Households with hard floors and rugs want them vacuumed and mopped daily while nobody is at home. They need a round robot vacuum and mop that finds its own way, notices stairs, stops when lifted, and serves itself at an existing dock.

The dock charges at 20 V, 2 A through two contacts on the robot's rear, 42 mm above the floor and 61 mm apart. It refills water on the rear centreline at 40 mm, and draws out dust at 64 mm, 46 degrees round to the left.

The buyer makes household appliances. Its largest machine takes pieces up to 400 mm across, and its line workers fit parts by hand, with no setting or shimming.

| Need | Target or limit |
|---|---|
| Volume | 300,000 a year |
| Height | 115 mm at most |
| Gap to drive through | 400 mm |
| Mass with dust and water | 5 kg at most |
| Payload | 0.2 kg: room for 250 ml dust, 70 ml water |
| Supply and rating | 14.4 V, 75 W |
| Running time at 75 W | 60 minutes |
| Suction at the fan | 7,000 Pa |
| Travel speed | 0.25 m/s |
| Door sill | 18 mm |
| Slope | 10 degrees |
| Mopping force on a flat floor | 6 N in all |
| Wet cloth above floor level on rugs | 9 mm |
| Mopping beside a wall | to within 5 mm of the body's right side line |
| Factory cost without dock | 120 euros |

---

Three demands pull against each other: scrub with 6 N, climb an 18 mm sill, and stay under 115 mm. Force on the mop is weight taken off the wheels, and a tall wheel eats height. I settle the floor plan first.

**What touches the floor, and where**

Two driven wheels on the body's diameter let a round robot turn on the spot, so they stand at the middle, 237 mm apart. A caster goes 132 mm ahead. The vacuum roller lies just ahead of the axle and the mop behind it, so dust is gone before the floor gets wet.

For the mop I compare two spinning pads with one. Two 135 mm pads, 132 mm apart, overlap by 3 mm and wipe 267 mm. A single disc of that width, set against the rear rim, would reach 92 mm ahead of the axle, through wheels and roller. A fixed cloth fits, but scrubs only as fast as the robot drives.

Two pads inside a round body leave a dry strip along walls. Setting the right one 40 mm further out for good would open a 37 mm dry gap between them. So the right drive swings out on a 52 mm arm, and each pad gets its own motor.

For navigation, a camera alone would let the top end at the 84 mm lid, but it needs light. A lidar turret brings the height to 103.8 mm, which the limit allows. Its cap rocks and trips a light barrier when furniture presses on it.

**Getting over the sill**

The tyre's radius is 36 mm, close to the most that fits: its top is at 72 mm, under a well roof at 73.8 mm. At 4.5 kg full, half the weight on each wheel is 22 N. On an 18 mm edge the lever is √(36² − 18²) = 31 mm, so it needs 0.69 N m.

A brushed 370 motor stalls at 0.02 N m and 1.6 A. Limited to 1.36 A, through three 12:48 stages (64:1) at about 72 % efficiency, it gives 0.78 N m. Brushless motors would last longer, but the cost aim decides for brushed ones, and for plain bearings in the drives.

At that limit the last mesh carries 0.78 / 0.0168 = 46 N. On a 4 mm face of module 0.7, with a form factor near 0.32, the acetal pinion sees about 50 MPa. That is close enough to yield that I wouldn't raise the current limit. The axle gear is glass-filled nylon.

Each wheel hangs on a trailing gear arm with 25 mm of drop. Its spring gives about 6.4 N at the wheel, deliberately less than the wheel's load. A stronger spring would lift the body and take force off the pads. Ramps on belly, caster fork and roller guard lead the edge inward.

**Scrubbing, lifting and swinging**

Each pad sits on a 5 mm hexagon spindle that slides through its last gear. A spring adds 2.6 N to about 0.9 N of moving weight, so the pair presses with 7 N. At a mean radius of 47 mm and a friction of 0.8, one pad needs 3.5 × 0.8 × 0.047 = 0.13 N m. The 54:1 drive is rated at 0.16.

The lift is 10.5 mm, plus 3 mm of float below floor level, so the crank's throw is 6.75 mm. Raised, the spring gives about 4.6 N. With the weight that is 5.5 × 6.75 = 37 N mm at most, against 50 rated. The crank runs just past dead centre onto a solid stop, where the load keeps it. Motor current tells the controller that it has arrived. No limit switch has to be set, which suits the line.

The roller turns at 1,300 rpm in a module that floats on the floor, follows it about 2 mm down, and lifts by 5.9 mm. Fixed in the chassis, it would leave a gap over every hollow. A silicone bellows joins it to the bin.

**Air, water and balance**

A bought 45 W fan gives 7,000 Pa. Air passes from roller to bin, through a pleated filter, and out at the right rear. The bin holds about 290 ml: 120 cm² by 28 mm, less filter box, inlet chimney and finger pocket. The tank holds 43.6 × 104.6 × 17.9 mm, about 80 ml.

Eight cells give 14.4 V × 6.4 Ah = 92 Wh, or 74 minutes at 75 W. Four would give 37. The pack lies across the robot ahead of the roller, because pads and fan already load the rear. That isn't enough, so a 270 g steel weight goes in at the left front. It should bring the centre of mass 10 mm ahead of the axle.

**Making 300,000 a year**

At a 40 s cycle one cavity makes 300,000 chassis in 3,300 hours, so the large pieces are injection moulded in single tools. Chassis, shell, bumper and belly are PC-ABS for toughness. Walls lean 0.6 degrees, and the wheel, battery and caster wells all open downward so that one core forms them.

Gear cases are glass-filled nylon. One module 0.5 compound gear serves seven places, and one 2 mm pin twelve. Motor pinions are sintered steel, pins and axles cold headed, seals die cut from foam. Motors, pump, lidar, camera, fan and battery are bought.

**Wiring and assembly**

One main board lies above the battery, with sockets round its edge. Looms cross the wheel wells between fences under the deck, and have slack at each moving module. Water runs in 2.5 × 4 mm silicone hose.

The chassis takes caster, sensors and weight first. The wheel modules come from below, their pivot pins from outside, and their springs from above. Roller module, tank, pump, mop and brush drives, ducts, fan, dock face and board follow. With the shell on, the last leads are plugged in through a 29 × 49 mm hatch under the lidar. Then come turret and bumper, and from below the battery, belly, roller, brush and pads.

The user lifts off a magnetic lid to reach the bin. The pads hold by magnets, the side brush pulls off, and two latches free the roller guard.

**Check against the brief**

- Volume: met by the moulding hours above for the large pieces; the rest of the line isn't scheduled.
- Height: met, 103.8 mm.
- Gap: met, 353 mm wide with the side bristles.
- Mass: met, 4.3 kg and 0.2 kg of payload.
- Payload: met, about 290 ml and 80 ml.
- Supply: met, 14.4 V.
- 75 W: to be tested. All motors and sensors at their ratings together would ask about 90 W, so the controller throttles the fan to stay within 75 W, and suction falls while it does.
- Running time: met, 74 minutes.
- Suction: met at the fan by its rating, but not while the controller throttles it to stay within 75 W. That leaves it about 30 W: a fan that gives 7,000 Pa on this must be found, or the buyer asked for more watts.
- Speed: met, 80 rpm gives 0.30 m/s.
- Sill: missed on these sums, and to be tested once the side brush and roller lift are changed. Torque is enough, but a wheel that climbs the bare edge alone needs a friction of 31 / 18 = 1.7, where rubber gives about 1, so it depends on the tread, the ramps and a run-up. The gaps between the tyres' blocks run right across, 5.4 mm wide and 2.2 mm deep, because a straight edge would find none to enter between staggered rows. The price is a rougher ride, and a trial must show that they catch the edge. The bumper's screw heads clear it by only 0.7 mm. The side brush's hub is 2.5 mm above the floor and rises by only 18 × 94 / 123 = 14 mm when the caster stands on the sill, so it scrapes over the edge. Hub and arms must sit higher. The arms reach back to 62 mm ahead of the axle, where the body rises by 18 × 62 / 123 = 9 mm, so their undersides need about 9 mm above the floor and have 2.7 mm. That puts them inside the belly. A hollow for them there, a higher drive and snap for the hub, and longer bristles have to be worked out. The roller guard grounds too: where the tyre meets the edge, it is at most 5 + 18 × 31 / 123 + 45 × tan 7.6° = 15.5 mm up, and takes weight off the wheels. Its module must lift 2.5 mm further there.
- Slope: to be tested. It holds if the centre of mass is below 10 / tan 10° = 57 mm.
- Mopping force: met by calculation with the pads at rest, 7 N. Turning, each hexagon's flats carry 0.13 / 0.00144 = 90 N, whose friction outdoes the spring, so the spindle has to be driven at a larger radius.
- Cloth lift: met, 10.5 mm.
- Wall: met, the pad's edge comes to 1.5 mm inside the side line.
- Dock positions: met, contacts 42 mm up and 61 mm apart, valve at 40 mm, dust port at 64 mm and 46 degrees. Charging, refilling and emptying are to be tested with the dock.
- Stairs and lifting: four cliff sensors and two wheel-drop switches; response to be tested.
- Finding its way: lidar and camera are in; their software has to be proved in homes.
- Daily use: life not shown. The buyer has to name the hours, which brushed motors and acetal pinions must then run.
- Largest piece: met, 350 mm.
- Hand fitting without setting: met; strokes end on moulded stops.
- Cost: not costed; quotes are needed before release. Brushed motors, plain bearings and shared gears and pins serve it.

Some weak spots stay open. The tank has no level sensor, so overfilling spills through a relief valve onto the left pad; it needs one, unless the buyer's dock meters the dose. A fully dropped wheel presses with only about 2 N, so a robot stranded on its belly has little grip; a softer, longer spring must keep more force there. The counterweight is dead mass.

**Not yet over the sill**

The model that follows still has the low side brush and the short roller lift. These and the untried tread hold up its release until the robot has crossed 18 mm.

design.py (build123d, millimetres) builds the pieces and their assembly, and ends with product, the parts list, where each made piece names the folder of its shop programs. Its other words: bodies: what moves as one, the first standing still; joins: how the copies of a body hold; joints: a tree, each at 0 in the pose drawn; stops: copies that meet at the end of a range; couples: gears, screws, belts and cables; followers: pushed along until they touch; rolls: how it runs on the floor; springs: their two ends; cables: drawn only; order: each copy with the way it comes from, and how far; show: about six seconds of the product at work; along: threaded on before the wire is fixed; bends: pressed aside as the other moves; limbs: a latch, tab or flap that bends as part of its piece; yearly: how many are made in a year; spec: the ratings, loads, sizes and flows of such a product; drives: what moves each axis; tools: tool points with their payload. Part 1 of 4:

FILE: design.py
"""Robot vacuum and mop: x forward, y left, the origin on the floor under the wheel axle. Its dock is left out."""
import math
from functools import cache

from build123d import *


ADD, CUT, KEEP = Mode.ADD, Mode.SUBTRACT, Mode.INTERSECT
SIDES = (1, -1)  # left, right
DRAFT = 0.6
SLOPE = math.tan(math.radians(DRAFT))


def polar(r, angle, about=(0, 0)):
    return about[0] + r * math.cos(math.radians(angle)), about[1] + r * math.sin(math.radians(angle))


def both(*points):
    """Each point, then its twin on the right."""
    return [(x, s * y) for x, y in points for s in SIDES]


def chain(*legs):
    """Shaft centres from the origin on, each a distance and a direction from the last."""
    centres = [(0, 0)]
    for distance, angle in legs:
        centres.append(polar(distance, angle, centres[-1]))
    return centres


# Body
R, HEIGHT = 175, 103.8
WALL, SKIRT_WALL, BELLY_WALL, CASE_WALL = 2, 3, 2.8, 1.6
BELLY, SKIRT, FLOOR, FLOOR_TOP = 11, 22, 23, 25.8
LEDGE, DECK, DECK_TOP, LID, LID_TOP = 76.2, 79, 81.8, 82, 84
LID_FRONT_R, DECK_FRONT_R, LEDGE_R, LEDGE_ANGLE = 165.5, 151, 163, 72
FLOOR_FRONT_R, FLOOR_REAR_R, COVER_FRONT_R, COVER_REAR_R = 168, 169.5, 165, 169.7
SEAM_X, SEAM_LEAN, SEAM_GAP, TRIM_T = -10, 24 / 62, 12, 2.3
FACET_ANGLE, FACET_OFFSET, FACET_DEPTH, FACET_LEAN = 132, 31, 2, 1.5
RIB_Z, RIB_PITCH, RIBS = 42, 4.2, 9
SPEAKER_ANGLE, SPEAKER_Z, SLIDE_ANGLE = -98, 54, -140
NOTCH_FROM, NOTCH_TO, NOTCH_Z = -139, -109, 32
BRACKET_HALF = 50
STEP_X, STEP_BEND, STEP_R = -21, 72, 58  # the belly's step
NOSE_Z, RAMP_ANGLE = 21.5, 35
MAGNETS = both((-26, 152), (-156, 61))
TOWERS, TOWER_TOP = [(82, 85), (82, -85), (-54, -152), (-88, 136), (-153, 0)], 70.5
COVER_SCREWS, COVER_SEAT = [(118, -94), (114, 74), (-31, -146), (-28, -101), (-54, 147)], 17.5
BRACKET_SCREWS = both((-163, 16))
# The chassis's rim walls (inner radius, from, to, top) and the ribs that tie its wells, bay and towers (from, to, top)
RIM_WALLS = [(165.4, 93, 119, 72), (165.4, 126, 162, 50), (165.4, -165, -144, 40), (160.4, 28.5, 32.5, 72), (160.4, -32.5, -28.5, 72), (160.4, 41, 62.4, 72), (160.4, 71, 76, 72)]
FLOOR_RIBS = [((x, s * y), (u, s * v), top) for s in SIDES for x, y, u, v, top in ((75, 100, 80.3, 89.2, 54), (-7.6, 105.4, -7.6, 74, 40), (-2, 148.2, -2, 161, 50))]
FLOOR_RIBS += [((-18, 148.4), (-18, 165.4), 60), ((-40, 135.4), (-44, 160.6), 60), ((82, 80.4), (82, 76.6), 52), ((82, -80.4), (82, -74.1), 52)]
PILOT, CLEAR, SMALL_PILOT, SMALL_CLEAR, BOARD_HOLE = 2.3, 3.2, 1.75, 2.4, 2.7  # for tapping screws ST2.9 and ST2.2
OVERRUN = 0.3  # a stop lies so far beyond the end of a stroke, so that no tolerance jams it

# Turret and buttons
TURRET, TURRET_R, SLIT_TOP, RIM_Z = (63, 0), 35.5, 90, 97
POCKET_FLOOR = 70
TURRET_SCREWS, TURRET_SEAT = [(95, 31), (95, -31), (31, 31)], 73.6  # under the lid
LIDAR_MOTOR = polar(36.8, 217, TURRET)
HATCH = (45, 74, -18, 31)  # under the lidar: with the shell on, fingers reach the main board's rear sockets through it
# The cap rocks back on two trunnions at a knock of 3.5 N, or when furniture presses on it, and its vane breaks a light barrier half way
CAP_PIVOT, CAP_TILT, CAP_RING, CAP_POSTS, CAP_TRUNNION = (98.5, 77.2), 1.15, (36, 38.5, 75.6, 78.8), (0, 120, 240), 3.2
CAP_SPRINGS, CAP_STOPS, CAP_SWITCH = [polar(37.2, s * 108, TURRET) for s in SIDES], [polar(37.2, a, TURRET) for a in CAP_POSTS[1:]], (26.2, 0)
MIC_HOLES = [polar(25, a) for a in range(0, 360, 90)]
MIC_BOARD, MIC_BOARD_T, MIC_SOCKET = [(29, 6), (6, 29), (-6, 29), (-29, 6), (-29, -6), (-6, -29), (6, -29), (29, -6)], 0.8, (-16.5, -6)  # it lies face down under the rim
RIM_ROOF = HEIGHT - 2.3
KEY_X, KEY_DEPTH, KEY_PITCH = 123, 13, 21.5
KEY_BOARD_Z, KEY_BOARD_T, KEY_SCREWS = 72.6, 1.2, both((KEY_X, 39))
KEY_BOARD, KEY_SWITCH_H = (110, 136, -44, 44), 2.5  # for PTS810 switches

# Bumper
BUMPER_TRAVEL, BUMPER_SWAY, BUMPER_WALL, FLANGE_Z = 4, 1.5, 2.2, 78.4
SWITCH_ANGLE = 35  # a light barrier looks at the screw boss there, on each side
BUMPER_SCREWS = both(*[polar(169.6, a) for a in (SWITCH_ANGLE, 58, 79)])
TONGUE_R, TONGUE_W = 163, 20  # at each screw the strip reaches up to 5 under the chassis's floor, and holds the bumper down
BUMPER_PEGS = both(polar(160, 20), polar(159.5, 66))
WINDOW_Z, WINDOW_H, WINDOW_HALF = 52.5, 43, 87
GLASS_HALF, GLASS_H, LAMP_Y = 29.5, 34, 43
SCOOP = (48.5, 71.5, 164.3, 150)  # beside each lamp: from y, to y, and its floor's x at each
OVAL_ANGLE, OVAL_Z, OVAL_W, OVAL_H = -74, 52, 18, 33
LEAF_X, LEAF_Z, LEAF_W, LEAF_T = 162, FLOOR_TOP, 3, 0.4
LEAF_MIDDLE, LEAF_ARM, LEAF_ANGLE, LEAF_RADIUS = 24, 28, 12, 4
CLIFFS = [(149, 52, 109), (149, -52, 71), (24, 155, 0), (24, -155, 0)]
CARPET = (151, -32)

# Gears: 20 degree involutes, pinions shifted out and wheels in by the same amount
SHIFT, BACKLASH = 0.3, 0.08
SMALL_TEETH, BIG_TEETH, SMALL_W, BIG_W, OUTPUT_W = 12, 48, 4.4, 3.2, 4
WHEEL_MODULE, FINE_MODULE = 0.7, 0.5
FINE_PINION_TEETH, FINE_OUTPUT_TEETH, ROLLER_TEETH = 16, 54, 30
LAYERS = (1.9, 6.3, 9.9)  # undersides of the three wheels above a case's back
CASE_H, ROLLER_CASE_H = 13.4, 9.8
COVER_TOP = CASE_H + CASE_WALL
PIN_Z, ROLLER_PIN_Z, PIN_L = (0, 2.8), -0.8, 12  # the gears' pins are pressed into the case by a knurled end; holes right through the cover carry their other ends
FACE_370, FACE_385, SHAFT_FLAT = (6.2, 8.5, 2), (10, 8, 2.3), 0.3  # a motor's boss, the radius of its screws, and its shaft
CRANK_R, CRANK_PIN, CRANK_PIN_L, CRANK_FACE, CRANK_HUB, CRANK_T, PAST_CENTRE = 5.5, 3, 4.6, 6, 5.4, 2.4, 6
MICRO_W, MICRO_H, STRAP_HALF = 12, 10, 8.8  # N20 gear motor


def apart(module, a, b):
    return module * (a + b) / 2


# Drive wheels
WHEEL_R, TYRE_W, HUB_R, WHEEL_Y, TREAD_BLOCKS = 36, 20, 31, 118.5, 16
ARM_Y, ARM_PIVOT, PIVOT_BORE, WHEEL_DROP = 129.5, (62, -6), 4.1, 23.3
WHEEL_STAGE = apart(WHEEL_MODULE, SMALL_TEETH, BIG_TEETH)
ARM_TRAIN = chain((WHEEL_STAGE, 14), (WHEEL_STAGE, 14), (WHEEL_STAGE, 30))
ARM_SCREWS = [polar(20.6, 135), polar(20.6, -76, ARM_TRAIN[1]), polar(20.6, -50, ARM_TRAIN[2])]
ARM_PLATFORM, ARM_HOOK, WELL_HOOK, SPRING_Y = 7.9, (46, 33.6), -18, 140.9
WELL_FRONT, WELL_STEP, WELL_REAR, WELL_ROOF = 74.5, -23, -41, 73.8
WELL_IN, WELL_OUT, WELL_NARROW, WELL_MOTOR = 106.5, 147, 134, 101
PIVOT_Z, PIVOT_SLEEVE = WHEEL_R + ARM_PIVOT[1], (WELL_MOTOR + 0.5 - ARM_Y, WELL_OUT - 0.5 - ARM_Y)
PIVOT_D, PIVOT_L, PIVOT_KEEPER = 3.96, 50, (57, 61, 150.8, 152.8)  # a tab of the bottom cover stands behind each pivot pin's head
SPRING_WINDOW, SPRING_SHELF = (WELL_STEP, 50, 136.5, 145.3), WHEEL_R + ARM_HOOK[1] - 0.7  # the spring is hooked on from above
# A web under each well's roof is the arm's upper stop. It runs on above the roof as a fence for the looms, and the deck rests on it in a fall or under a foot
STOP_WEB, STOP_Z, FENCE_TOP = [(-25, 135), (-6, 131.2), (40, 131.2)], WHEEL_R + 19, DECK - 0.2
DROP_SWITCH, DROP_Y, DROP_SIZE = (30.5, 69.6), 124.4, (12.8, 6.5, 5.8)  # it stands on end behind the wheel's motor
LEVER_HINGE, LEVER_L, LEVER_FREE, LEVER_STOP = (-5.4, 5.3), 24, 12.5, 0  # slopes of its lever. The motor meets it at 15 of the wheel's 25 of drop, and it switches at 21.5 (5 degrees)

# Caster
CASTER, CASTER_WELL_R, CASTER_ROOF, SLEEVE_TOP = (132, 0), 24.5, 31, 44
CASTER_TRAIL, CASTER_WHEEL_R = 9, 10

# Roller
ROLLER_X, ROLLER_R, ROLLER_HALF, FINS, FIN_TWIST = 34, 19, 82, 6, 60
HOOD, PLENUM = (11.5, 56, -84.8, 84.8), (-1.5, 16, -32.2, 32.2)  # round the roller, and behind it under the throat
HOOD_Z, HOOD_ROOF, HOOD_END = 7, 41.5, 86.8
HOOD_PIVOT, HOOD_ARM_Y, HOOD_STOP = (-14, 31), 62, 7.6  # the crank turns it by 7 degrees, which lifts the roller by 5.9
HOOD_SINK = 2.5  # the floor bears the module, which follows it 2.1 down before it lands on its rests
THROAT = (1.2, 9.4, -28, 28)
GUARD, GUARD_Z, NOSE_X, NOSE_ANGLE = (-4.5, 60, -100.5, 100.5), 5, 50.3, 34  # an edge that meets the nose lifts the module
LATCH_X, LATCH_WINDOW, LATCH_BLADE, LATCH_TAB = (-1.5, 10), (35.2, 63), 41.5, 13
LATCH_TOP, LATCH_Z, BARB_X, GUARD_HOOK_Y, GUARD_HOOK_Z, GUARD_HEEL = 25, 10, 6, 60, 22, 40
ROLLER_TRAIN = chain((apart(FINE_MODULE, ROLLER_TEETH, BIG_TEETH), -60), (apart(FINE_MODULE, BIG_TEETH, SMALL_TEETH), -135), (apart(FINE_MODULE, BIG_TEETH, FINE_PINION_TEETH), -35))
ROLLER_CASE_SCREWS, SHELF_SCREWS, SHELF_Z = [polar(15.7, -135, ROLLER_TRAIN[2]), (-13, -8)], [(25, 71), (25, 80)], 47
ROLLER_KEY = (6, 7.4, 10.4)  # on the gear case's back: its width, and from where to where above the roller's axis
ROLLER_CRANK, ROLLER_CRANK_Y, ROLLER_CRANK_SWING = (-38, 37.1), 72.3, 61.8
TRUNNION_SCREWS = both((-20.5, 69.3))

# Side brush and mops
FINE_STAGES = [apart(FINE_MODULE, *pair) for pair in ((FINE_OUTPUT_TEETH, SMALL_TEETH), (BIG_TEETH, SMALL_TEETH), (BIG_TEETH, FINE_PINION_TEETH))]
BRUSH, BRUSH_R, BRUSH_CASE_Z, BRUSH_ARM_Z, BRUSH_ANGLE = (94, -113), 65, 29, 4.6, -100
BRUSH_TRAIN = chain(*zip(FINE_STAGES, (60, 50, 45)))
BRUSH_CASE_SCREWS = [polar(17.6, -35), polar(16.1, 142, BRUSH_TRAIN[1]), polar(14.8, 20, BRUSH_TRAIN[3])]
BRUSH_EARS = [polar(20.5, -105), polar(17.5, 95, BRUSH_TRAIN[3])]
PAD_X, PAD_Y, PAD_D, PAD_T, PAD_HUB, HOLDER_D, HOLDER_Z, PAD_LIFT = -104, 66, 135, 6, 35, 124, 2, 10.5
PAD_ROOM = PAD_D + 2  # in the bottom cover, for the lifted pads: the right one's runs along its whole swing
HOOK_TAPE = (114, 0.8, 86)
MOP_Z, LEFT_MOP_ANGLE = 26, 195
MOP_TRAIN = chain(*zip(FINE_STAGES, (35, -55, 52)))
MOP_SCREWS = [polar(17.6, 125), polar(17.6, -110), polar(14.8, 60, MOP_TRAIN[3])]
MOP_EARS, MOP_HOOK = [polar(20.5, 185), (49, 5)], (36.5, -14.5)
LIFT_ANGLE, LIFT_FACE, STRAP_AT = -28, 16, 21
SPINDLE_AF, SPINDLE_Z, SPINDLE_L, FLANGE_AT, FLANGE_H, CAP_ROOF = 5, 6, 48, 22, 7, 49
PAD_FLOAT = 3  # so far the spring presses a pad on below the floor's level: into a hollow, or as its pile flattens
PAD_CRANK_R, FLANGE_STOP = (PAD_LIFT + PAD_FLOAT) / 2, FLANGE_AT - PAD_FLOAT - OVERRUN
LIFT_Z = FLANGE_AT - PAD_FLOAT + PAD_CRANK_R - CRANK_PIN / 2
CROSS_PIN, CROSS_PIN_Z = 1.5, 3.5  # through flange and spindle
MOP_JOURNAL = 8.1  # the mop gear's upper one
SWING_ARM, SWING_OUT, SWING_OVERRUN = 52, 40, 1
SWING_HALF = math.degrees(math.asin(SWING_OUT / 2 / SWING_ARM))
SWING_PIVOT = polar(SWING_ARM, -SWING_HALF, (PAD_X, -PAD_Y))
SWING_CRANK = (SWING_PIVOT[0] + CRANK_R / math.sin(math.radians(SWING_HALF)), SWING_PIVOT[1])
SWING_POSTS, SWING_MOTOR_Z, SWING_MOTOR_TURN, SWING_HOOK, SWING_SPRING_Z = [(-29, -78), (-29, -93)], 46, -65, (-52, -140), 30

# Air and water
BIN_CORNERS, BIN_Z, BIN_TOP = [(10, -99), (10, 99), (-33, 99), (-55, 62), (-55, -50), (-13, -99)], 49, 78.7
BIN_RIM, LID_EDGE = BIN_TOP - 1.35, 2.6  # the lid's foam, 2 thick, lies between; the lid overhangs the bin, and rests on a ledge of the shell
BIN_LATCHES, BIN_LATCH_Z, BIN_LATCH_W = [(0, 29), (0, 169), (3, 7), (4, 40)], 67, 9  # each by the corner of the bin that it follows, and how far
FILTER_Y, FILTER_HALF, FILTER_Z, FILTER_H, FILTER_T = -1, 42.5, 63, 22, 13
DUCT_FACE, DUCT_BACK, DUCT_Z, DUCT_TOP = -59.6, -76, 36, 76.2
FAN, FAN_R, FAN_OUTLET = (-112, 0), 32, (-22, -33, 55)
FAN_SCREWS, FAN_Z, GROMMET = [polar(38.5, a, FAN) for a in (40, -40, 150)], 40, (8.6, 7, 5.2, 6)  # the fan floats in three rubber grommets: flange, waist, bore and height
DUCT_WALL_TOP = DUCT_Z - 1.35  # foam, 2 thick, lies between the chassis's wall and the duct
PORT, PORT_ANGLE, PORT_Z, CHANNEL_L, SADDLES = (-46.6, 82), 149.3, 64, 100, (18, 64)
TANK, TANK_TOP, TANK_EARS, TANK_VENT = (-56, -9, -54, 54), 45.5, [(-50, 58.5), (-32, -58.5)], (-32, -40)
TANK_RELIEF, RELIEF_D = (-49, 44), 4.5  # what the dock pumps into a full tank leaves by a valve in its floor, onto the left pad
NIPPLE_D, NIPPLE_BARB, NIPPLE_L, NIPPLE_BORE, NIPPLE_Y, NIPPLE_Z = 3.2, 4, 8, 1.3, 48, (29.5, 38.5)  # silicone hose 2.5 x 4 is stretched over each
PUMP, PUMP_Z, PUMP_ANGLE = (-66, 126), 31, 235
PUMP_EARS = [polar(16, a, PUMP) for a in (0, 180)]
DRIPS, DRIP_TOP = [(-122, 100), (-132, -86)], 34  # open ends, under no pressure
CONTACT_ANGLE, CONTACT_Z, CONTACT_SIZE, REFILL_Z, REAR_WINDOW_Z = 10, 42, (18, 9, 0.8), 40, 66

# Electrics
BAY, BAY_ROOF, BATTERY_Z, BATTERY_PAD = (64.3, 102.7, -73, 64), 52.3, 15.3, (32, 120, 2)  # its left wall keeps the pack off the latch of its JST VH plug
BAY_MIDDLE = ((BAY[0] + BAY[1]) / 2, (BAY[2] + BAY[3]) / 2)
PLUG_BAY, PLUG_HOLE, PACK_OUTLET = (64.3, 96, BAY[3] - 3, 75.5), (81.3, 95.6, 64.3, 75.2), 42  # the pack's lead is plugged into the board's underside from below, and its slack lies in this bay
BOARD_Z, BOARD_T = 57, 1.6
BOARD_CORNERS = [(63, -76), (88, -76), (92, -56), (138, -56), (144, -45), (144, 45), (138, 56), (100, 56), (97, 76), (63, 76), (63, 31), (52, 31), (52, -14), (63, -14)]
BOARD_SCREWS = both((67.5, 44), (112, 32))
SOCKETS = {  # on the main board: the middle of each row of pins, and its turn
    "left wheel": (75, 71, 0), "left mop": (70, 64, 180), "pump": (82, 64.5, 0), "roller lift": (68, 57.5, 0), "roller": (80, 57.5, 0),
    "battery": (88.5, 70, 0), "left sensors": (115, 52, 0), "dock receiver": (125, 52, 0),
    "right wheel": (75, -71.5, 0), "right mop": (75, -64.5, 180), "fan": (72.7, -57, 180), "charging": (85.6, -57.5, 180),
    "side brush": (96, -51.5, 180), "speaker": (103.5, -52, 180), "right sensors": (112, -52, 180), "wall sensor": (121.5, -52, 180), "carpet sensor": (130, -52, 180),
    "camera": (138, 11, 90), "lidar": (56, -8, 90), "buttons": (56, 1.5, 90), "turret switch": (56, 10.5, 90), "microphones": (57, 22, 270)}
KEY_SOCKET, COMPUTER, ANTENNA_ANGLE, ANTENNA_Z = (113, -30), (128, -14), 48, 66
CAMERA_SCREWS, CAMERA_EAR_Z = both((140, 37)), 40
WEIGHT_CORNERS, WEIGHT_SCREWS, WEIGHT_Z, WEIGHT_T = [(110, 46, 4), (130, 48, 4), (136, 70, 4), (114, 104, 4), (83, 132, 4), (85, 99, 4), (100, 66, -6)], [(122, 62), (94, 112)], 31, 14
WALL_SENSOR = polar(160, OVAL_ANGLE)


# Sketches

def outline(*circles):
    """The face inside a band drawn anticlockwise round circles (x, y, r); a negative r is a hollow."""
    runs = []
    for (x, y, r), (u, v, q) in zip(circles, circles[1:] + circles[:1]):
        normal = math.degrees(math.atan2(v - y, u - x) - math.acos((r - q) / math.hypot(u - x, v - y)))
        runs.append((normal, polar(r, normal, (x, y)), polar(q, normal, (u, v))))
    with BuildSketch(mode=Mode.PRIVATE) as sketch:
        with BuildLine():
            for (before, _, arrive), (after, leave, end), (x, y, r) in zip(runs[-1:] + runs, runs, circles):
                if r:
                    turn = (after - before) % 360 - (360 if r < 0 else 0)
                    ThreePointArc(arrive, polar(r, before + turn / 2, (x, y)), leave)
                Line(leave, end)
        make_face()
    face = sketch.face()
    return face if face.normal_at().Z > 0 else -face


def rect(x0, x1, y0, y1, r=0, grow=0):
    return outline(*[(x, y, r) for x, y in ((x0 - grow + r, y0 - grow + r), (x1 + grow - r, y0 - grow + r), (x1 + grow - r, y1 + grow - r), (x0 - grow + r, y1 + grow - r))])


def pad(w, h, r=0, at=(0, 0)):
    return rect(at[0] - w / 2, at[0] + w / 2, at[1] - h / 2, at[1] + h / 2, r)


def polygon(*points):
    return outline(*[(x, y, 0) for x, y in points])


def slot(a, b, w):
    return outline((*a, w / 2), (*b, w / 2))


def flatted(d, flat):
    """A shaft's section with a flat toward +x."""
    return discs(d)[0] & rect(-d, d / 2 - flat, -d, d)


def hexagon(across):
    return polygon(*[polar(across / math.sqrt(3), a) for a in range(0, 360, 60)])


def discs(d, *places):
    return [Face(Wire.make_circle(d / 2, Plane((*at, 0)))) for at in places or [(0, 0)]]


def band(circles, grow=0):
    """The convex outline round circles in any order."""
    circles = [(x, y, r + grow) for x, y, r in circles]
    outermost = [max(circles, key=lambda c: c[0] * math.cos(t) + c[1] * math.sin(t) + c[2]) for t in (k * math.pi / 360 + 0.001 for k in range(720))]
    return outline(*[c for c, last in zip(outermost, outermost[-1:] + outermost) if c != last])


def teeth(count, module, shift):
    """An involute gear with a tooth on +x."""
    pressure, pitch = math.radians(20), count * module / 2
    base, tip, root = pitch * math.cos(pressure), pitch + module * (0.9 + shift), pitch - module * (1.25 - shift)
    foot = max(base, root)

    def flank(r, side, centre):
        roll = math.acos(min(base / r, 1))
        half = (math.pi / 2 + 2 * shift * math.tan(pressure) - BACKLASH) / count + math.tan(pressure) - pressure - math.tan(roll) + roll
        return polar(r, centre + side * math.degrees(half))

    edges, step, radii = [], 360 / count, (foot, (2 * foot + tip) / 3, tip)
    for centre in (k * step for k in range(count)):
        edges.append(Edge.make_three_point_arc(*[flank(r, -1, centre) for r in radii]))
        edges.append(Edge.make_line(flank(tip, -1, centre), flank(tip, 1, centre)))
        edges.append(Edge.make_three_point_arc(*[flank(r, 1, centre) for r in radii[::-1]]))
        edges.append(Edge.make_three_point_arc(flank(foot, 1, centre), polar(root - 0.05, centre + step / 2), flank(foot, -1, centre + step)))
    return Face(Wire(edges))


# Features: each works on the part that is being built

def rise(faces, z0, z1, mode=ADD, draft=DRAFT, on=Plane.XY):
    """Extrudes faces from height z0 of a plane to z1, narrowing on the way by the draft."""
    solids = []
    for face in faces if isinstance(faces, list) else [faces]:
        solid = Solid.extrude_taper(face, (0, 0, abs(z1 - z0)), draft) if draft else Solid.extrude(face, (0, 0, abs(z1 - z0)))
        solids.append(on.location * Pos(0, 0, z0) * (solid if z1 > z0 else solid.mirror(Plane.XY)))
    add(solids, mode=mode)


def bore(faces, z0, z1, on=Plane.XY):
    rise(faces, z0, z1, CUT, 0, on)


def lathe(profile, *places, mode=ADD, on=Plane.XY, arc=(0, 360)):
    """Revolves a profile of (r, z) about upright axes at the places."""
    ring = Solid.revolve(Face(Wire.make_polygon([(r, 0, z) for r, z in profile])), arc[1] - arc[0], Axis.Z).rotate(Axis.Z, arc[0])
    add([on.location * Pos(*at) * ring for at in places or [(0, 0)]], mode=mode)


def socket(d, mouth, end, *places, slope=0):
    """A round hole with a lead-in at its mouth."""
    lead = math.copysign(0.3, end - mouth)
    lathe([(0, mouth), (d / 2 + 0.3, mouth), (d / 2, mouth + lead), (d / 2 - slope * abs(end - mouth), end), (0, end)], *places, mode=CUT)


def bosses(places, root, tip, small=False, depth=8):
    """Screw bosses from a wall at root, with their pilot holes."""
    rise(discs((4.6 if small else 5.8) + 2 * SLOPE * abs(tip - root), *places), root, tip)
    socket(SMALL_PILOT if small else PILOT, tip, tip - math.copysign(depth, tip - root), *places, slope=SLOPE)


def facing(angle, z=0, at=(0, 0)):
    """An upright plane that looks outward at that bearing: x level, y up."""
    return Plane((*at, z), x_dir=(*polar(1, angle + 90), 0), z_dir=(*polar(1, angle), 0))


ACROSS = Plane.XZ  # x forward, y up, z to the right


def prism(faces, z0, z1, draft=0, on=Plane.XY):
    with BuildPart() as body:
        rise(faces, z0, z1, draft=draft, on=on)
    return body.part


# The skin

def skin_r(z, inset=0):
    return R - inset - SLOPE * (z - SKIRT)


@cache
def drum(inset=0):
    """The body's round wall."""
    with BuildPart() as body:
        lathe([(0, BELLY), (skin_r(BELLY, inset), BELLY), (skin_r(RIM_Z, inset), RIM_Z), (0, RIM_Z)], on=Plane.XY.rotated((0, 0, 180)))
    return body.part


def facet_r(z, inset=0):
    return R + FACET_OFFSET - FACET_DEPTH - inset - math.tan(math.radians(FACET_LEAN + DRAFT)) * (z - SKIRT)


@cache
def rear_drum(inset=0):
    """The round wall with a shallow facet in each rear quarter."""
    with BuildPart() as body:
        lathe([(0, BELLY), (skin_r(BELLY, inset), BELLY), (skin_r(RIM_Z, inset), RIM_Z), (0, RIM_Z)])
        for s in SIDES:
            lathe([(0, 0), (facet_r(0, inset), 0), (facet_r(HEIGHT, inset), HEIGHT), (0, HEIGHT)], polar(-FACET_OFFSET, s * FACET_ANGLE), mode=KEEP)
    return body.part


@cache
def behind_seam(shift=0):
    """All that lies behind the two leaning, chamfered seams."""
    with BuildPart() as body:
        for z in (0, HEIGHT):
            x = SEAM_X + SEAM_LEAN * (z - SKIRT) + shift
            with BuildSketch(Plane.XY.offset(z)):
                Polygon((-260, -260), (x + R - 260, -260), (x + R - 100, -100), (x + R - 100, 100), (x + R - 260, 260), (-260, 260), align=None)
        loft(ruled=True)
    return body.part


def key_outline(grow=0):
    return pad(KEY_DEPTH + 2 * grow, 3 * KEY_PITCH + 2 * grow, 3.5 + grow, (KEY_X, 0))


def bin_outline(grow=0):
    return outline(*[(x, y, 3 + grow) for x, y in BIN_CORNERS])


def latch_place(corner, along):
    """The way that one of the bin's latches looks, and its place on the wall."""
    (x, y), (u, v) = BIN_CORNERS[corner:corner + 2]
    heading = math.degrees(math.atan2(v - y, u - x))
    return heading - 90, polar(3, heading - 90, polar(along, heading, (x, y)))


def latch_plan(latch, inner, outer, wide):
    angle, at = latch_place(*latch)
    return Pos(*at) * Rot(0, 0, angle) * rect(inner, outer, -wide / 2, wide / 2)


def plate_outline(grow=0):
    return rect(20, 105, -48, 48, 3 + grow, grow)


def pocket_outline(grow=0):
    return rect(23.5, 102.5, -39.5, 39.5, 2 + grow, grow)


def make_lid():
    def section(r):
        return [(0, LID), (r, LID), (r, LID_TOP - 0.6), (r - 0.7, LID_TOP), (0, LID_TOP)]

    with BuildPart() as lid:
        lathe(section(skin_r(LID)))
        add(behind_seam(), mode=KEEP)
        lathe(section(LID_FRONT_R))
        lathe([(0, LID), (39.7, LID), (39.7, LID_TOP - 0.7), (40.6, LID_TOP), (0, LID_TOP)], TURRET, mode=CUT)
        bore(key_outline(0.3), LID, LID_TOP)
        rise(discs(8.6, *MAGNETS), LID, DECK)  # locators, each with a magnet
        socket(6.1, DECK, DECK + 2, *MAGNETS)
    return lid.part


@cache
def skirt_gaps():
    """The notch for the swinging pad and the gap for the rear bracket."""
    half = R * math.sin(math.radians(NOTCH_TO - NOTCH_FROM) / 2)
    with BuildPart() as gaps:
        rise(outline((-half - 1.5, 0, 0), (half + 1.5, 0, 0), (half - 4, NOTCH_Z - 4, 4), (4 - half, NOTCH_Z - 4, 4)), 150, 260, draft=0, on=facing((NOTCH_FROM + NOTCH_TO) / 2))
        rise(bracket_outline(0.2, 0), 150, 260, draft=0, on=facing(180))
    return gaps.part


def bracket_outline(grow, z0):
    low, high = (BRACKET_HALF + grow - SLOPE * (z - SKIRT) for z in (z0, DECK))
    return polygon((-low, z0), (low, z0), (high, DECK - 0.2 + grow), (-high, DECK - 0.2 + grow))


def channel_section(along, grow=0):
    """The dust channel's outside, so far from the bin."""
    return pad(30 + along * 0.14 + 2 * grow, 21 + along * 0.025 + 2 * grow, 4 + grow)


CHANNEL = facing(PORT_ANGLE, PORT_Z, PORT)


def exhaust_slots():
    with BuildPart() as slots:
        for z in (RIB_Z + k * RIB_PITCH for k in range(RIBS)):
            lathe([(facet_r(z) - 4, z - 0.7), (facet_r(z), z - 0.7), (facet_r(z), z + 0.7), (facet_r(z) - 4, z + 0.7)], polar(-FACET_OFFSET, -FACET_ANGLE), arc=(-150.5, -134))
    return slots.part


def speaker_slots():
    """They pass the wall aslant, along the mould's slide."""
    skew = math.cos(math.radians(SPEAKER_ANGLE - SLIDE_ANGLE))
    slots = [slot((-half * skew, 3.6 * k), (half * skew, 3.6 * k), 1.4) for k, half in zip(range(-2, 3), (5.5, 8.5, 8.5, 8.5, 5.5))]
    return prism(slots, -11, 8, on=facing(SLIDE_ANGLE, SPEAKER_Z, polar(skin_r(SPEAKER_Z), SPEAKER_ANGLE)))


def dust_port():
    return prism(pad(41.5, 21.5, 3.5), 12, -8, 1, facing(SLIDE_ANGLE - 90, PORT_Z, polar(84, PORT_ANGLE, PORT)))


def make_shell():
    with BuildPart() as shell:
        add(rear_drum())
        rise(pad(400, 400), SKIRT, DECK_TOP, KEEP, 0)
        add(rear_drum(SKIRT_WALL).split(Plane.XY.offset(DECK), Keep.BOTTOM), mode=CUT)
        add(skirt_gaps(), mode=CUT)
        add(behind_seam(), mode=KEEP)
        rise(discs(2 * DECK_FRONT_R), DECK, DECK_TOP, draft=0)
        # the ledge on which the bumper rides, and the pegs that guide it
        lathe([(DECK_FRONT_R - 2.1, LEDGE), (LEDGE_R, LEDGE), (LEDGE_R, LEDGE + WALL), (DECK_FRONT_R + 0.05, LEDGE + WALL), (DECK_FRONT_R, DECK), (DECK_FRONT_R - 2.15, DECK)], arc=(-LEDGE_ANGLE, LEDGE_ANGLE))
        rise(discs(3, *BUMPER_PEGS), LEDGE + WALL, FLANGE_Z + 2.2)
        # bin well, its finger recess, and the lidar's pocket
        rise(bin_outline(4.3), DECK, BIN_TOP - WALL)
        rise(rect(-76, -60, -19, 19, 3), DECK, DECK - 2.5)
        rise([plate_outline(2.2), rect(16.6, 18.4, -47, 47)], DECK, DECK - WALL)
        rise(pocket_outline(WALL), DECK - WALL, POCKET_FLOOR - WALL)
        rise([rect(13.8, 16.6, -96, -76), rect(13.8, 16.6, -64, 62), slot((-58.7, -53.2), (-38.1, -77.2), 2.6), slot((-27.3, -89.8), (-16.7, -102.2), 2.6)], BIN_TOP - WALL, BIN_Z + 5)  # guides
        bore(bin_outline(LID_EDGE + 0.2), BIN_TOP, DECK_TOP)
        bore(bin_outline(0.6), BIN_TOP - WALL, BIN_TOP)
        rise([latch_plan(latch, 0, LID_EDGE + 0.2, BIN_LATCH_W + 2) for latch in BIN_LATCHES], BIN_TOP - WALL, BIN_TOP, CUT, 0)
        bore(rect(-74, -58, -17, 17, 1), DECK - 0.5, DECK_TOP)
        bore(plate_outline(0.2), DECK, DECK_TOP)
        rise(pocket_outline(), DECK, POCKET_FLOOR, CUT)
        bore(discs(19.5, LIDAR_MOTOR) + [rect(*HATCH, 4), slot(LIDAR_MOTOR, (50, -12), 12), rect(CAP_SWITCH[0] + 2.4, 50, -4, 4, 1)], POCKET_FLOOR - WALL, POCKET_FLOOR)
        # the turret cap's cradles, lower stops and spring pegs
        rise([rect(CAP_PIVOT[0] - 3.6, 103.4, *sorted((s * 22.5, s * 25.5))) for s in SIDES], POCKET_FLOOR, DECK - 0.2)
        bore(slot(CAP_PIVOT, (CAP_PIVOT[0], DECK), CAP_TRUNNION + 0.15), -26, 26, ACROSS)
        rise(discs(3, *CAP_STOPS), POCKET_FLOOR, CAP_RING[2] - (CAP_PIVOT[0] - CAP_STOPS[0][0] + 1.45) * math.tan(math.radians(CAP_TILT)))
        rise(discs(2.2, *CAP_SPRINGS), POCKET_FLOOR, POCKET_FLOOR + 2.2)
        rise(discs(4.8, *TURRET_SCREWS), POCKET_FLOOR - WALL, POCKET_FLOOR - 7.6)
        socket(SMALL_PILOT, POCKET_FLOOR, POCKET_FLOOR - 6.6, *TURRET_SCREWS, slope=SLOPE)
        bore(key_outline(0.3), DECK, DECK_TOP)
        bosses(KEY_SCREWS, DECK, KEY_BOARD_Z + KEY_BOARD_T, small=True, depth=6.2)
        bosses(TOWERS, DECK, TOWER_TOP, depth=9.2)
        # magnet cups
        rise(discs(11.6, *MAGNETS), DECK, DECK - 1.4)
        rise(discs(9, *MAGNETS), DECK - 1.4, DECK - 3.6)
        socket(8.9, DECK_TOP, DECK - 0.1, *MAGNETS)
        bore(discs(6.1, *MAGNETS), DECK - 2, DECK)
        rise(discs(3, *both((DROP_BACK + DROP_SIZE[1] / 2, DROP_Y))), DECK, DROP_FLOOR + DROP_SIZE[0] + 0.1)  # these keep the drop switches in their pockets
        # ribs that hold the fan duct's hood down and back it against the bin's seal, and one that backs the rear bracket's top
        rise([rect(DUCT_BACK + 1, DUCT_FACE - 3, y - 0.9, y + 0.9) for y in (FILTER_Y - 30, FILTER_Y + 30)], DECK, DUCT_TOP, draft=0)
        rise(rect(DUCT_BACK - 1.7, DUCT_BACK + 0.3, -14, 14), DECK, DUCT_TOP - 3.5)
        lathe([(170.3, DECK - 4), (171.4, DECK - 4), (172.15, DECK - 3), (172.2, DECK), (170.2, DECK)], arc=(166, 194))
        # in the deck, under the lid: two dimples, a notch, the pinhole's dent, and a label's recess
        bore(discs(9, *both((118, 47.5))) + discs(2.4, (32, -96)) + [pad(5, 7, 1, (DECK_FRONT_R - 2, 0)), rect(63, 88, 53, 61, 2)], DECK_TOP - 0.7, DECK_TOP)
        # a clamp rib over the dust channel
        rise(Pos(*PORT) * Rot(0, 0, PORT_ANGLE) * rect(40, 41.5, -10, 10), DECK, PORT_Z + 11.1)
        # ribbed vents, the exhaust slots, the speaker grille and the dust port
        for s in SIDES:
            centre = polar(-FACET_OFFSET, s * FACET_ANGLE)
            for k in range(RIBS):
                z, start = RIB_Z + k * RIB_PITCH, 118 - 0.55 * k
                groove = [(facet_r(z) + 1, z - 1.3), (facet_r(z) - 0.8, z - 0.8), (facet_r(z) - 0.8, z + 0.8), (facet_r(z) + 1, z + 1.3)]
                lathe(groove, centre, mode=CUT, arc=(start, 125) if s > 0 else (-151, -start))
        add([exhaust_slots(), speaker_slots(), dust_port()], mode=CUT)
    return shell.part


def make_left_trim():
    with BuildPart() as trim:
        add(behind_seam())
        add(behind_seam(-TRIM_T), mode=CUT)
        rise(rect(-20, 40, 163.5, R), FLOOR_TOP + 0.2, DECK, KEEP, 0)
        add(rear_drum(SKIRT_WALL), mode=KEEP)
    return trim.part


def make_right_trim():
    with BuildPart() as trim:
        add(make_left_trim())
        mirror(about=Plane.XZ, mode=Mode.REPLACE)
    return trim.part


def make_turret_cover():
    with BuildPart() as cover:
        rise(plate_outline(), DECK, DECK_TOP)
        lathe([(36, DECK), (39.3, DECK), (39.3, LID_TOP - 1), (38.6, LID_TOP - 0.5), (36, LID_TOP - 0.5)], TURRET)
        lathe([(0, DECK), (36.35, DECK), (36.4, LID_TOP), (0, LID_TOP)], TURRET, mode=CUT)
        rise(discs(7.8, *TURRET_SCREWS), DECK, POCKET_FLOOR + WALL)  # cups for the screws, which clamp the lidar's feet
        rise(discs(4.8, *TURRET_SCREWS), DECK_TOP, TURRET_SEAT, CUT)
        bore(discs(SMALL_CLEAR, *TURRET_SCREWS), POCKET_FLOOR, TURRET_SEAT)
    return cover.part


def make_turret_cap():
    inner, outer, low, high = CAP_RING
    with BuildPart() as cap:
        lathe([(33.55, low), (inner + 0.3, low), (inner + 0.3, high), (35.62, high + 0.8), (TURRET_R, SLIT_TOP), (33.4, SLIT_TOP)], TURRET)
        rise([Pos(*TURRET) * Rot(0, 0, bearing) * rect(30, 40, -2.6, 2.6) for bearing in CAP_POSTS], SLIT_TOP, low, KEEP)  # three posts, between which the beam passes
        lathe([(0, RIM_Z), (0, RIM_Z + 1.6), (33.6, RIM_Z + 1.6), (33.7, RIM_Z), (TURRET_R - 0.1, RIM_Z), (TURRET_R, SLIT_TOP), (33.4, SLIT_TOP), (33.3, RIM_Z - 1.2), (32, RIM_Z - 1.2), (31.9, RIM_Z)], TURRET)
        lathe([(inner, low), (outer, low), (outer, high), (inner, high)], TURRET, arc=(-125, 185))  # a ring under the cover, open for the lidar's belt
        for s in SIDES:
            rise(discs(CAP_TRUNNION - 0.05, CAP_PIVOT), s * 11, s * 25.5, draft=0, on=ACROSS)
        rise(discs(4, *CAP_SPRINGS), low, DECK, draft=0)  # the springs press these seats against the cover
        rise(discs(2.2, *CAP_SPRINGS), low, low - 1.5)
        rise(pad(2, 1.2, 0, (TURRET[0] - 37.1, 0)), low, low - 2.2, draft=0)  # the vane
        bore(Pos(*TURRET) * Rot(0, 0, CAP_POSTS[1]) * rect(31.2, 33.2, -2.5, 2.5), RIM_Z - 2, RIM_Z + 2)  # for the microphones' flat cable, which runs down this post
    return cap.part


def make_microphone_board():
    with BuildPart() as board:
        rise(polygon(*MIC_BOARD), 0, MIC_BOARD_T, draft=0)
        bore(discs(0.5, *MIC_HOLES), 0, MIC_BOARD_T)
    return board.part


def make_turret_rim():
    with BuildPart() as rim:
        lathe([(0, RIM_ROOF), (33.7, RIM_ROOF), (33.8, RIM_Z), (TURRET_R + 0.3, RIM_Z), (TURRET_R + 0.2, HEIGHT - 0.7), (TURRET_R - 0.5, HEIGHT), (34.1, HEIGHT), (34.1, HEIGHT - 0.5), (0, HEIGHT - 0.5)])
        bore(discs(1.6, *MIC_HOLES), RIM_Z, HEIGHT)
    return rim.part


def make_turret_disc():
    with BuildPart() as disc:
        rise(discs(68), 0, 0.5, draft=0)
        bore(discs(1.2, *MIC_HOLES), 0, 0.5)
    return disc.part


def make_button_pad():
    keys = [(KEY_X, k * KEY_PITCH) for k in (-1, 0, 1)]
    board = KEY_BOARD_Z + KEY_BOARD_T
    with BuildPart() as keypad:
        rise(key_outline(2.8), DECK, board - 0.6)  # the board squeezes this skirt against the deck
        rise(key_outline(), DECK, LID_TOP)
        rise(key_outline(0.8), board - 0.6, DECK - 1, CUT)
        rise([pad(KEY_DEPTH - 3.6, KEY_PITCH - 4, 1.5, at) for at in keys], DECK - 1, LID_TOP - 2, CUT)
        rise(discs(4.4, *keys), LID_TOP - 2, board + KEY_SWITCH_H + 0.3)  # plungers, 0.3 over the switches; each key's rubber roof bends to press one
        bore([pad(KEY_DEPTH + 2, 0.7, 0, (KEY_X, s * KEY_PITCH / 2)) for s in SIDES], LID_TOP - 1.5, LID_TOP)
    return keypad.part


FRONT = facing(0, WINDOW_Z)
OVAL = facing(OVAL_ANGLE, OVAL_Z)
REAR = facing(180)


def oval(grow=0):
    return slot((0, (OVAL_W - OVAL_H) / 2), (0, (OVAL_H - OVAL_W) / 2), OVAL_W + 2 * grow)


def oval_hole():
    return prism(oval(-0.3), -6, 60, on=facing(-90, OVAL_Z, polar(skin_r(OVAL_Z, 1.8), OVAL_ANGLE)))


@cache
def ahead_of_gap():
    """What the bumper may fill: clear of the seam by its travel."""
    x = SEAM_X + SEAM_GAP
    with BuildPart() as room:
        rise(polygon((x - SEAM_LEAN * SKIRT, 0), (250, 0), (250, HEIGHT), (x + SEAM_LEAN * (HEIGHT - SKIRT), HEIGHT)), -250, 250, draft=0, on=ACROSS)
        add(behind_seam(BUMPER_TRAVEL + 1), mode=CUT)
    return room.part


def make_bumper():
    inner, shelf, top, stop = BUMPER_WALL, FLANGE_Z + WALL, LID_TOP - 1, DECK_FRONT_R + BUMPER_TRAVEL + 0.05  # in a knock the flange butts on the deck's edge
    with BuildPart() as bumper:
        lathe([(skin_r(SKIRT, inner), SKIRT), (R - 0.7, SKIRT), (skin_r(SKIRT + 1.5), SKIRT + 1.5), (skin_r(top - 0.7), top - 0.7), (skin_r(top, 0.7), top), (171.6, top), (169.8, shelf), (stop, shelf), (stop, FLANGE_Z),
               (170.2, FLANGE_Z), (171.4, FLANGE_Z + 1), (skin_r(FLANGE_Z + 1, inner), FLANGE_Z + 1)], arc=(-100, 100))
        rise([Rot(0, 0, 1.4 * k) * rect(164, 170.8, -1, 1) for k in range(-55, 56)], shelf - 0.1, shelf + 0.8, draft=20)  # fluted top
        add(ahead_of_gap(), mode=KEEP)
        # pointed slots: the spring centres it on the pegs, and a knock from the side also slides it back
        way = [(0, 0)] + both((BUMPER_SWAY, BUMPER_SWAY), (BUMPER_TRAVEL + OVERRUN, BUMPER_SWAY))
        bore([band([(x + u, y + v, 1.55) for u, v in way]) for x, y in BUMPER_PEGS], FLANGE_Z, shelf + 1)
        rise(discs(5.4, *BUMPER_SCREWS), FLANGE_Z + 1, SKIRT + 0.7, draft=0.5)
        rise([Rot(0, 0, math.degrees(math.atan2(y, x))) * rect(170, 173.4, -2.4, 2.4) for x, y in BUMPER_SCREWS], FLANGE_Z + 1, SKIRT + 0.7, draft=0.5)  # joins the bosses to the wall
        socket(SMALL_PILOT, SKIRT + 0.7, SKIRT + 18, *BUMPER_SCREWS, slope=SLOPE)
        bore(pad(2 * WINDOW_HALF, WINDOW_H, 4), 140, 180, FRONT)
        add(oval_hole(), mode=CUT)
        rise(oval(2.2), 175.6, 173.2, CUT, 42, OVAL)
    return bumper.part


def tongue_corners(x, y):
    angle = math.degrees(math.atan2(y, x))
    tip = TONGUE_R + (2 if x < CLIFFS[2][0] + TONGUE_W else 0)  # shorter beside a cliff sensor
    return [polar(s * (TONGUE_W / 2 - 2), angle + 90, polar(r, angle)) for r in (tip + 2, 169) for s in SIDES]


def make_bumper_strip():
    with BuildPart() as strip:
        lathe([(160, SKIRT - 1.5), (171.6, SKIRT - 1.5), (R - BUMPER_WALL - 0.2, SKIRT - 0.6), (R - BUMPER_WALL - 0.2, SKIRT + 0.7), (160, SKIRT + 0.7)], arc=(-88, 88))
        bore(slot(*both((BUMPER_TRAVEL, BUMPER_SWAY)), 2 * COVER_FRONT_R + 0.6), BELLY, FLOOR)
        rise([band([(*at, 2) for at in tongue_corners(*screw)]) for screw in BUMPER_SCREWS] + discs(5.4, *BUMPER_SCREWS), SKIRT + 0.7, SKIRT - 1.5, draft=0)
        bore(discs(SMALL_CLEAR, *BUMPER_SCREWS), BELLY, FLOOR)
    return strip.part


def curved(faces, on, outer, inner, mode=ADD, draft=0):
    """Faces projected onto the round wall, between two depths under the skin."""
    add((prism(faces, 120, 180, draft, on) & drum(outer)) - drum(inner), mode=mode)


def lamp_outline(s, grow=0):
    return pad(6 + 2 * grow, 22 + 2 * grow, 1.8 + grow, (s * LAMP_Y, -1.5))


def scoop(s, grow=0):
    """A pocket of the bezel that deepens toward the window's end."""
    inner, outer, shallow, deep = SCOOP
    lean = (deep - shallow) / (outer - inner)
    floor = [(shallow + lean * (y - inner) - 1.2 * grow, s * y) for y in (inner - 5, outer + 5)]
    ahead = polygon(*(floor + [(R + 5, s * (outer + 5)), (R + 5, s * (inner - 5))])[::-s])
    return prism(pad(outer - inner + 2 * grow, 31 + 2 * grow, 2 + grow, (s * (inner + outer) / 2, 0)), R, deep - 10, DRAFT, FRONT) & prism(ahead, SKIRT, DECK)


def make_bezel():
    back = BUMPER_WALL + 1.8
    with BuildPart() as bezel:
        curved(pad(2 * WINDOW_HALF + 5, WINDOW_H + 3, 5), FRONT, BUMPER_WALL, back)
        frame = pad(2 * WINDOW_HALF - 0.4, WINDOW_H - 0.4, 3.8) - pad(2 * WINDOW_HALF - 3.4, WINDOW_H - 4.4, 2.3)
        louvres = [pad(13.5, 1.2, 0, (s * 79.3, 2.4 * k)) for s in SIDES for k in range(-7, 8)] + [pad(1.6, WINDOW_H - 2, 0, (s * 72.5, 0)) for s in SIDES]
        rim = pad(2 * GLASS_HALF + 3.2, WINDOW_H - 2, 1) - pad(2 * GLASS_HALF + 0.2, GLASS_H + 0.2, 4.1)
        curved(frame.fuse(*louvres, rim).faces(), FRONT, 0.2, BUMPER_WALL)
        for s in SIDES:
            add(scoop(s, 1.6) & drum(BUMPER_WALL + 0.9))
            add(scoop(s), mode=CUT)
        bore([pad(2 * GLASS_HALF - 4, GLASS_H - 4, 3)] + [lamp_outline(s, 0.05) for s in SIDES], 150, 180, FRONT)
    return bezel.part


def make_front_glass():
    with BuildPart() as glass:
        curved(pad(2 * GLASS_HALF, GLASS_H, 4), FRONT, 0.5, BUMPER_WALL)
    return glass.part


def make_lamp_lens():
    with BuildPart() as lens:
        rise(pad(6, 22, 1.8), 0, 2.9, draft=0)
    return lens.part


def make_side_window():
    with BuildPart() as window:
        curved(oval(2.5), facing(0, OVAL_Z), BUMPER_WALL, BUMPER_WALL + 1.5)
    return window.part


@cache
def bracket_room(inset=0):
    """Inside the rear bracket, which thins toward its top."""
    with BuildPart() as room:
        lathe([(0, FLOOR_TOP), (171.8 - inset, FLOOR_TOP), (171.8 - inset + SLOPE * (DECK - FLOOR_TOP), DECK), (0, DECK)])
    return room.part

def bracket_holes():
    """For the window, the refill valve and the contacts' leads."""
    return [slot((-39, REAR_WINDOW_Z), (39, REAR_WINDOW_Z), 11)] + discs(8.1, (0, REFILL_Z)) + discs(3, *[(s * R * math.sin(math.radians(CONTACT_ANGLE)), CONTACT_Z) for s in SIDES])


def make_rear_bracket():
    with BuildPart() as bracket:
        lathe([(R - 2.5, SKIRT), (R, SKIRT), (skin_r(DECK), DECK), (160, DECK), (160, FLOOR_TOP), (R - 2.6, FLOOR_TOP)], arc=(150, 210))
        rise(bracket_outline(0, SKIRT), 120, 180, KEEP, 0, REAR)
        add(bracket_room(), mode=CUT)
        rise(rect(-180, -159.5, -20.5, 20.5, 3) & discs(344.2)[0], FLOOR_TOP, FLOOR_TOP + WALL, draft=0)
        rise(discs(6, *BRACKET_SCREWS), FLOOR_TOP + WALL, FLOOR_TOP + 8)
        socket(PILOT, FLOOR_TOP + 8, FLOOR_TOP, *BRACKET_SCREWS, slope=SLOPE)
        bore(bracket_holes(), 166, 180, REAR)
        for s in SIDES:
            rise(pad(CONTACT_SIZE[0] + 0.6, CONTACT_SIZE[1] + 0.6, 3.3), skin_r(CONTACT_Z, -0.1), skin_r(CONTACT_Z, 0.9), CUT, 11, facing(180 + s * CONTACT_ANGLE, CONTACT_Z))
    return bracket.part


def make_rear_window():
    with BuildPart() as window:
        rise(slot((-39, REAR_WINDOW_Z), (39, REAR_WINDOW_Z), 15), 120, 180, draft=0, on=REAR)
        add(bracket_room(), mode=KEEP)
        add(bracket_room(1.6), mode=CUT)
    return window.part


def make_contact():
    with BuildPart() as contact:
        rise(pad(*CONTACT_SIZE[:2], 3), 0, CONTACT_SIZE[2], draft=0)
    return contact.part


def make_bumper_spring():
    """A bowed leaf, across y: its middle stands in the chassis and its tips press the bumper."""
    with BuildPart() as leaf:
        rise(rect(0, LEAF_T, -LEAF_MIDDLE / 2, LEAF_MIDDLE / 2), 0, LEAF_W, draft=0)
        for s in SIDES:
            centre, turn = (LEAF_T + LEAF_RADIUS, s * LEAF_MIDDLE / 2), 180 - s * LEAF_ANGLE
            lathe([(LEAF_RADIUS, 0), (LEAF_RADIUS + LEAF_T, 0), (LEAF_RADIUS + LEAF_T, LEAF_W), (LEAF_RADIUS, LEAF_W)], centre, arc=sorted((180, turn)))
            rise(Pos(*centre) * Rot(0, 0, turn) * rect(LEAF_RADIUS, LEAF_RADIUS + LEAF_T, *sorted((0, -s * LEAF_ARM))), 0, LEAF_W, draft=0)
    return leaf.part


# Chassis and belly

def well_outline(s, grow=0, front=WELL_FRONT):
    """A wheel well's plan: room for the tyre, the gear arm outboard of it and the motor ahead."""
    corners = [(WELL_REAR + 1, WELL_IN + 1, 1)]
    if front == WELL_FRONT:
        corners += [(31, WELL_IN - 3, -3), (37.5, WELL_MOTOR + 1, 1), (front - 1, WELL_MOTOR + 1, 1), (front - 4, WELL_OUT - 4, 4)]
    else:
        corners += [(front - 1, WELL_IN + 1, 1), (front - 1, WELL_OUT - 1, 1)]
    corners += [(WELL_STEP + 1, WELL_OUT - 1, 1), (WELL_STEP - 3, WELL_NARROW + 3, -3), (WELL_REAR + 1, WELL_NARROW - 1, 1)]
    return outline(*[(x, s * y, r + grow) for x, y, r in corners[::s]])


def cliff_outlines(length, width):
    return [Pos(x, y) * Rot(0, 0, turn) * slot(((width - length) / 2, 0), ((length - width) / 2, 0), width) for x, y, turn in CLIFFS]


DUCT_CIRCLES = [(x, FILTER_Y + s * (FILTER_HALF + 0.5), 3) for x in (DUCT_FACE - 3, DUCT_BACK + 3) for s in SIDES] + [(*FAN, 26)]


def duct_outline(grow=0):
    return band(DUCT_CIRCLES, grow)


LEFT_MOP = Pos(PAD_X, PAD_Y, MOP_Z) * Rot(0, 0, LEFT_MOP_ANGLE)
RIGHT_MOP = Pos(PAD_X, -PAD_Y, MOP_Z) * Rot(0, 0, -SWING_HALF)
BRUSH_BOX = Pos(*BRUSH, BRUSH_CASE_Z)
EAR_Z = CASE_H - WALL
ROLLER_LIFTER, ROLLER_STRAP_Y = facing(-90, ROLLER_CRANK[1], (ROLLER_CRANK[0], ROLLER_CRANK_Y)), ROLLER_CRANK_Y + STRAP_AT - LIFT_FACE


def spot(place, *point):
    return tuple((place * Pos(*point)).position)


POST_GRIP = 9.5
# Posts on the floor, cored from below: their places, the height of their tops, and whether they take the small screw
POSTS = [(BOARD_SCREWS[2:], BOARD_Z, True), (CAMERA_SCREWS, CAMERA_EAR_Z, False), (FAN_SCREWS, DUCT_Z, False), (TANK_EARS, TANK_TOP - WALL, False), (SWING_POSTS, SWING_MOTOR_Z - CASE_WALL, True),
         ([spot(LEFT_MOP, *p)[:2] for p in MOP_EARS], MOP_Z + EAR_Z, False), ([spot(BRUSH_BOX, *p)[:2] for p in BRUSH_EARS], BRUSH_CASE_Z + EAR_Z, False),
         ([(ROLLER_CRANK[0] + s * STRAP_HALF, ROLLER_STRAP_Y) for s in SIDES], ROLLER_CRANK[1] + MICRO_H / 2, True)]


DROP_BACK, DROP_FLOOR = DROP_SWITCH[0] - 1.5, DROP_SWITCH[1] - DROP_SIZE[0] / 2


def pivot_hole(s):
    return prism(discs(PIVOT_D + 0.09, (ARM_PIVOT[0], PIVOT_Z)), -s * 98, -s * 220, on=ACROSS)


def spring_window(s):
    x0, x1, y0, y1 = SPRING_WINDOW
    return prism(rect(x0, x1, *sorted((s * y0, s * y1)), 1), SPRING_SHELF, WELL_ROOF + 2, -DRAFT)


def drop_pocket(s, grow=0):
    return pad(DROP_SIZE[1] + 0.2 + 2 * grow, DROP_SIZE[2] + 0.2 + 2 * grow, 0, (DROP_BACK + DROP_SIZE[1] / 2, s * DROP_Y))


def drop_hollow(s):
    """The pocket, with slots through its walls and the well's roof for the switch's terminals and its lever."""
    slots = [rect(DROP_BACK - 4.2, DROP_BACK, s * DROP_Y - 1.2, s * DROP_Y + 1.2), rect(DROP_BACK + DROP_SIZE[1] - 0.3, DROP_BACK + 13, s * DROP_Y - 2, s * DROP_Y + 2)]
    return prism(drop_pocket(s), DROP_FLOOR, WELL_ROOF + 2, -DRAFT) + prism(slots, DROP_FLOOR - 1.2, WELL_ROOF + 2, -DRAFT)


def stop_web(s, z0, z1):
    corners = [(x, s * y) for x, y in STOP_WEB]
    rise([slot(a, b, 2.4) for a, b in zip(corners, corners[1:])], z0, z1)


def leaf_window():
    return rect(LEAF_X + LEAF_T - 1.5, LEAF_X + LEAF_T, -2.2, 2.2)


def leaf_clip():
    """The bumper's leaf bows past this barb between its two back posts."""
    x, z = LEAF_X + LEAF_T, LEAF_Z + LEAF_W + 0.05
    hook = polygon((x, FLOOR_TOP), (x + 2.2, FLOOR_TOP), (x + 2.14, z + 1.8), (x + 0.3, z + 1.8), (x - 0.4, z + 0.4), (x - 0.4, z), (x, z))
    return prism(hook, -3, 3, on=ACROSS) & prism(pad(10, 4, 0, (x, 0)), FLOOR_TOP, z + 2, DRAFT)


def keepers(grow=0):
    x0, x1, y0, y1 = PIVOT_KEEPER
    return [rect(x0, x1, *sorted((s * y0, s * y1)), 0, grow) for s in SIDES]


def crank_stop(motor, floor, wide, throw=CRANK_R):
    """A plate beside a crank, which meets it just past each dead centre."""
    z = motor.origin.Z
    plan = Pos(0, 0, -z) * motor.location * Rot(-90, 0, 0)
    rise(plan * rect(-CRANK_HUB / 2 - 0.05 - wide, -CRANK_HUB / 2 - 0.05, -CRANK_FACE, CRANK_T - CRANK_FACE), floor, z + throw + 1.5)


def micro_seat(motor, floor):
    """Three ribs for an N20 gear motor that lies on its flat: one laps its face, one the corners behind its gearbox."""
    z = motor.origin.Z
    plan = Pos(0, 0, -z) * motor.location * Rot(-90, 0, 0)
    rise(plan * pad(9, 2.6), floor, z - 3.4)
    rise([plan * pad(MICRO_W + 2.6, 1.7, 0, (0, along)) for along in (9.85, 19)], floor, z - 1)
    bore(pad(MICRO_W, MICRO_H), 0.05, -3, motor)
    bore(discs(MICRO_W + 0.05)[0] & pad(MICRO_W + 1, MICRO_H), -8, -24, motor)
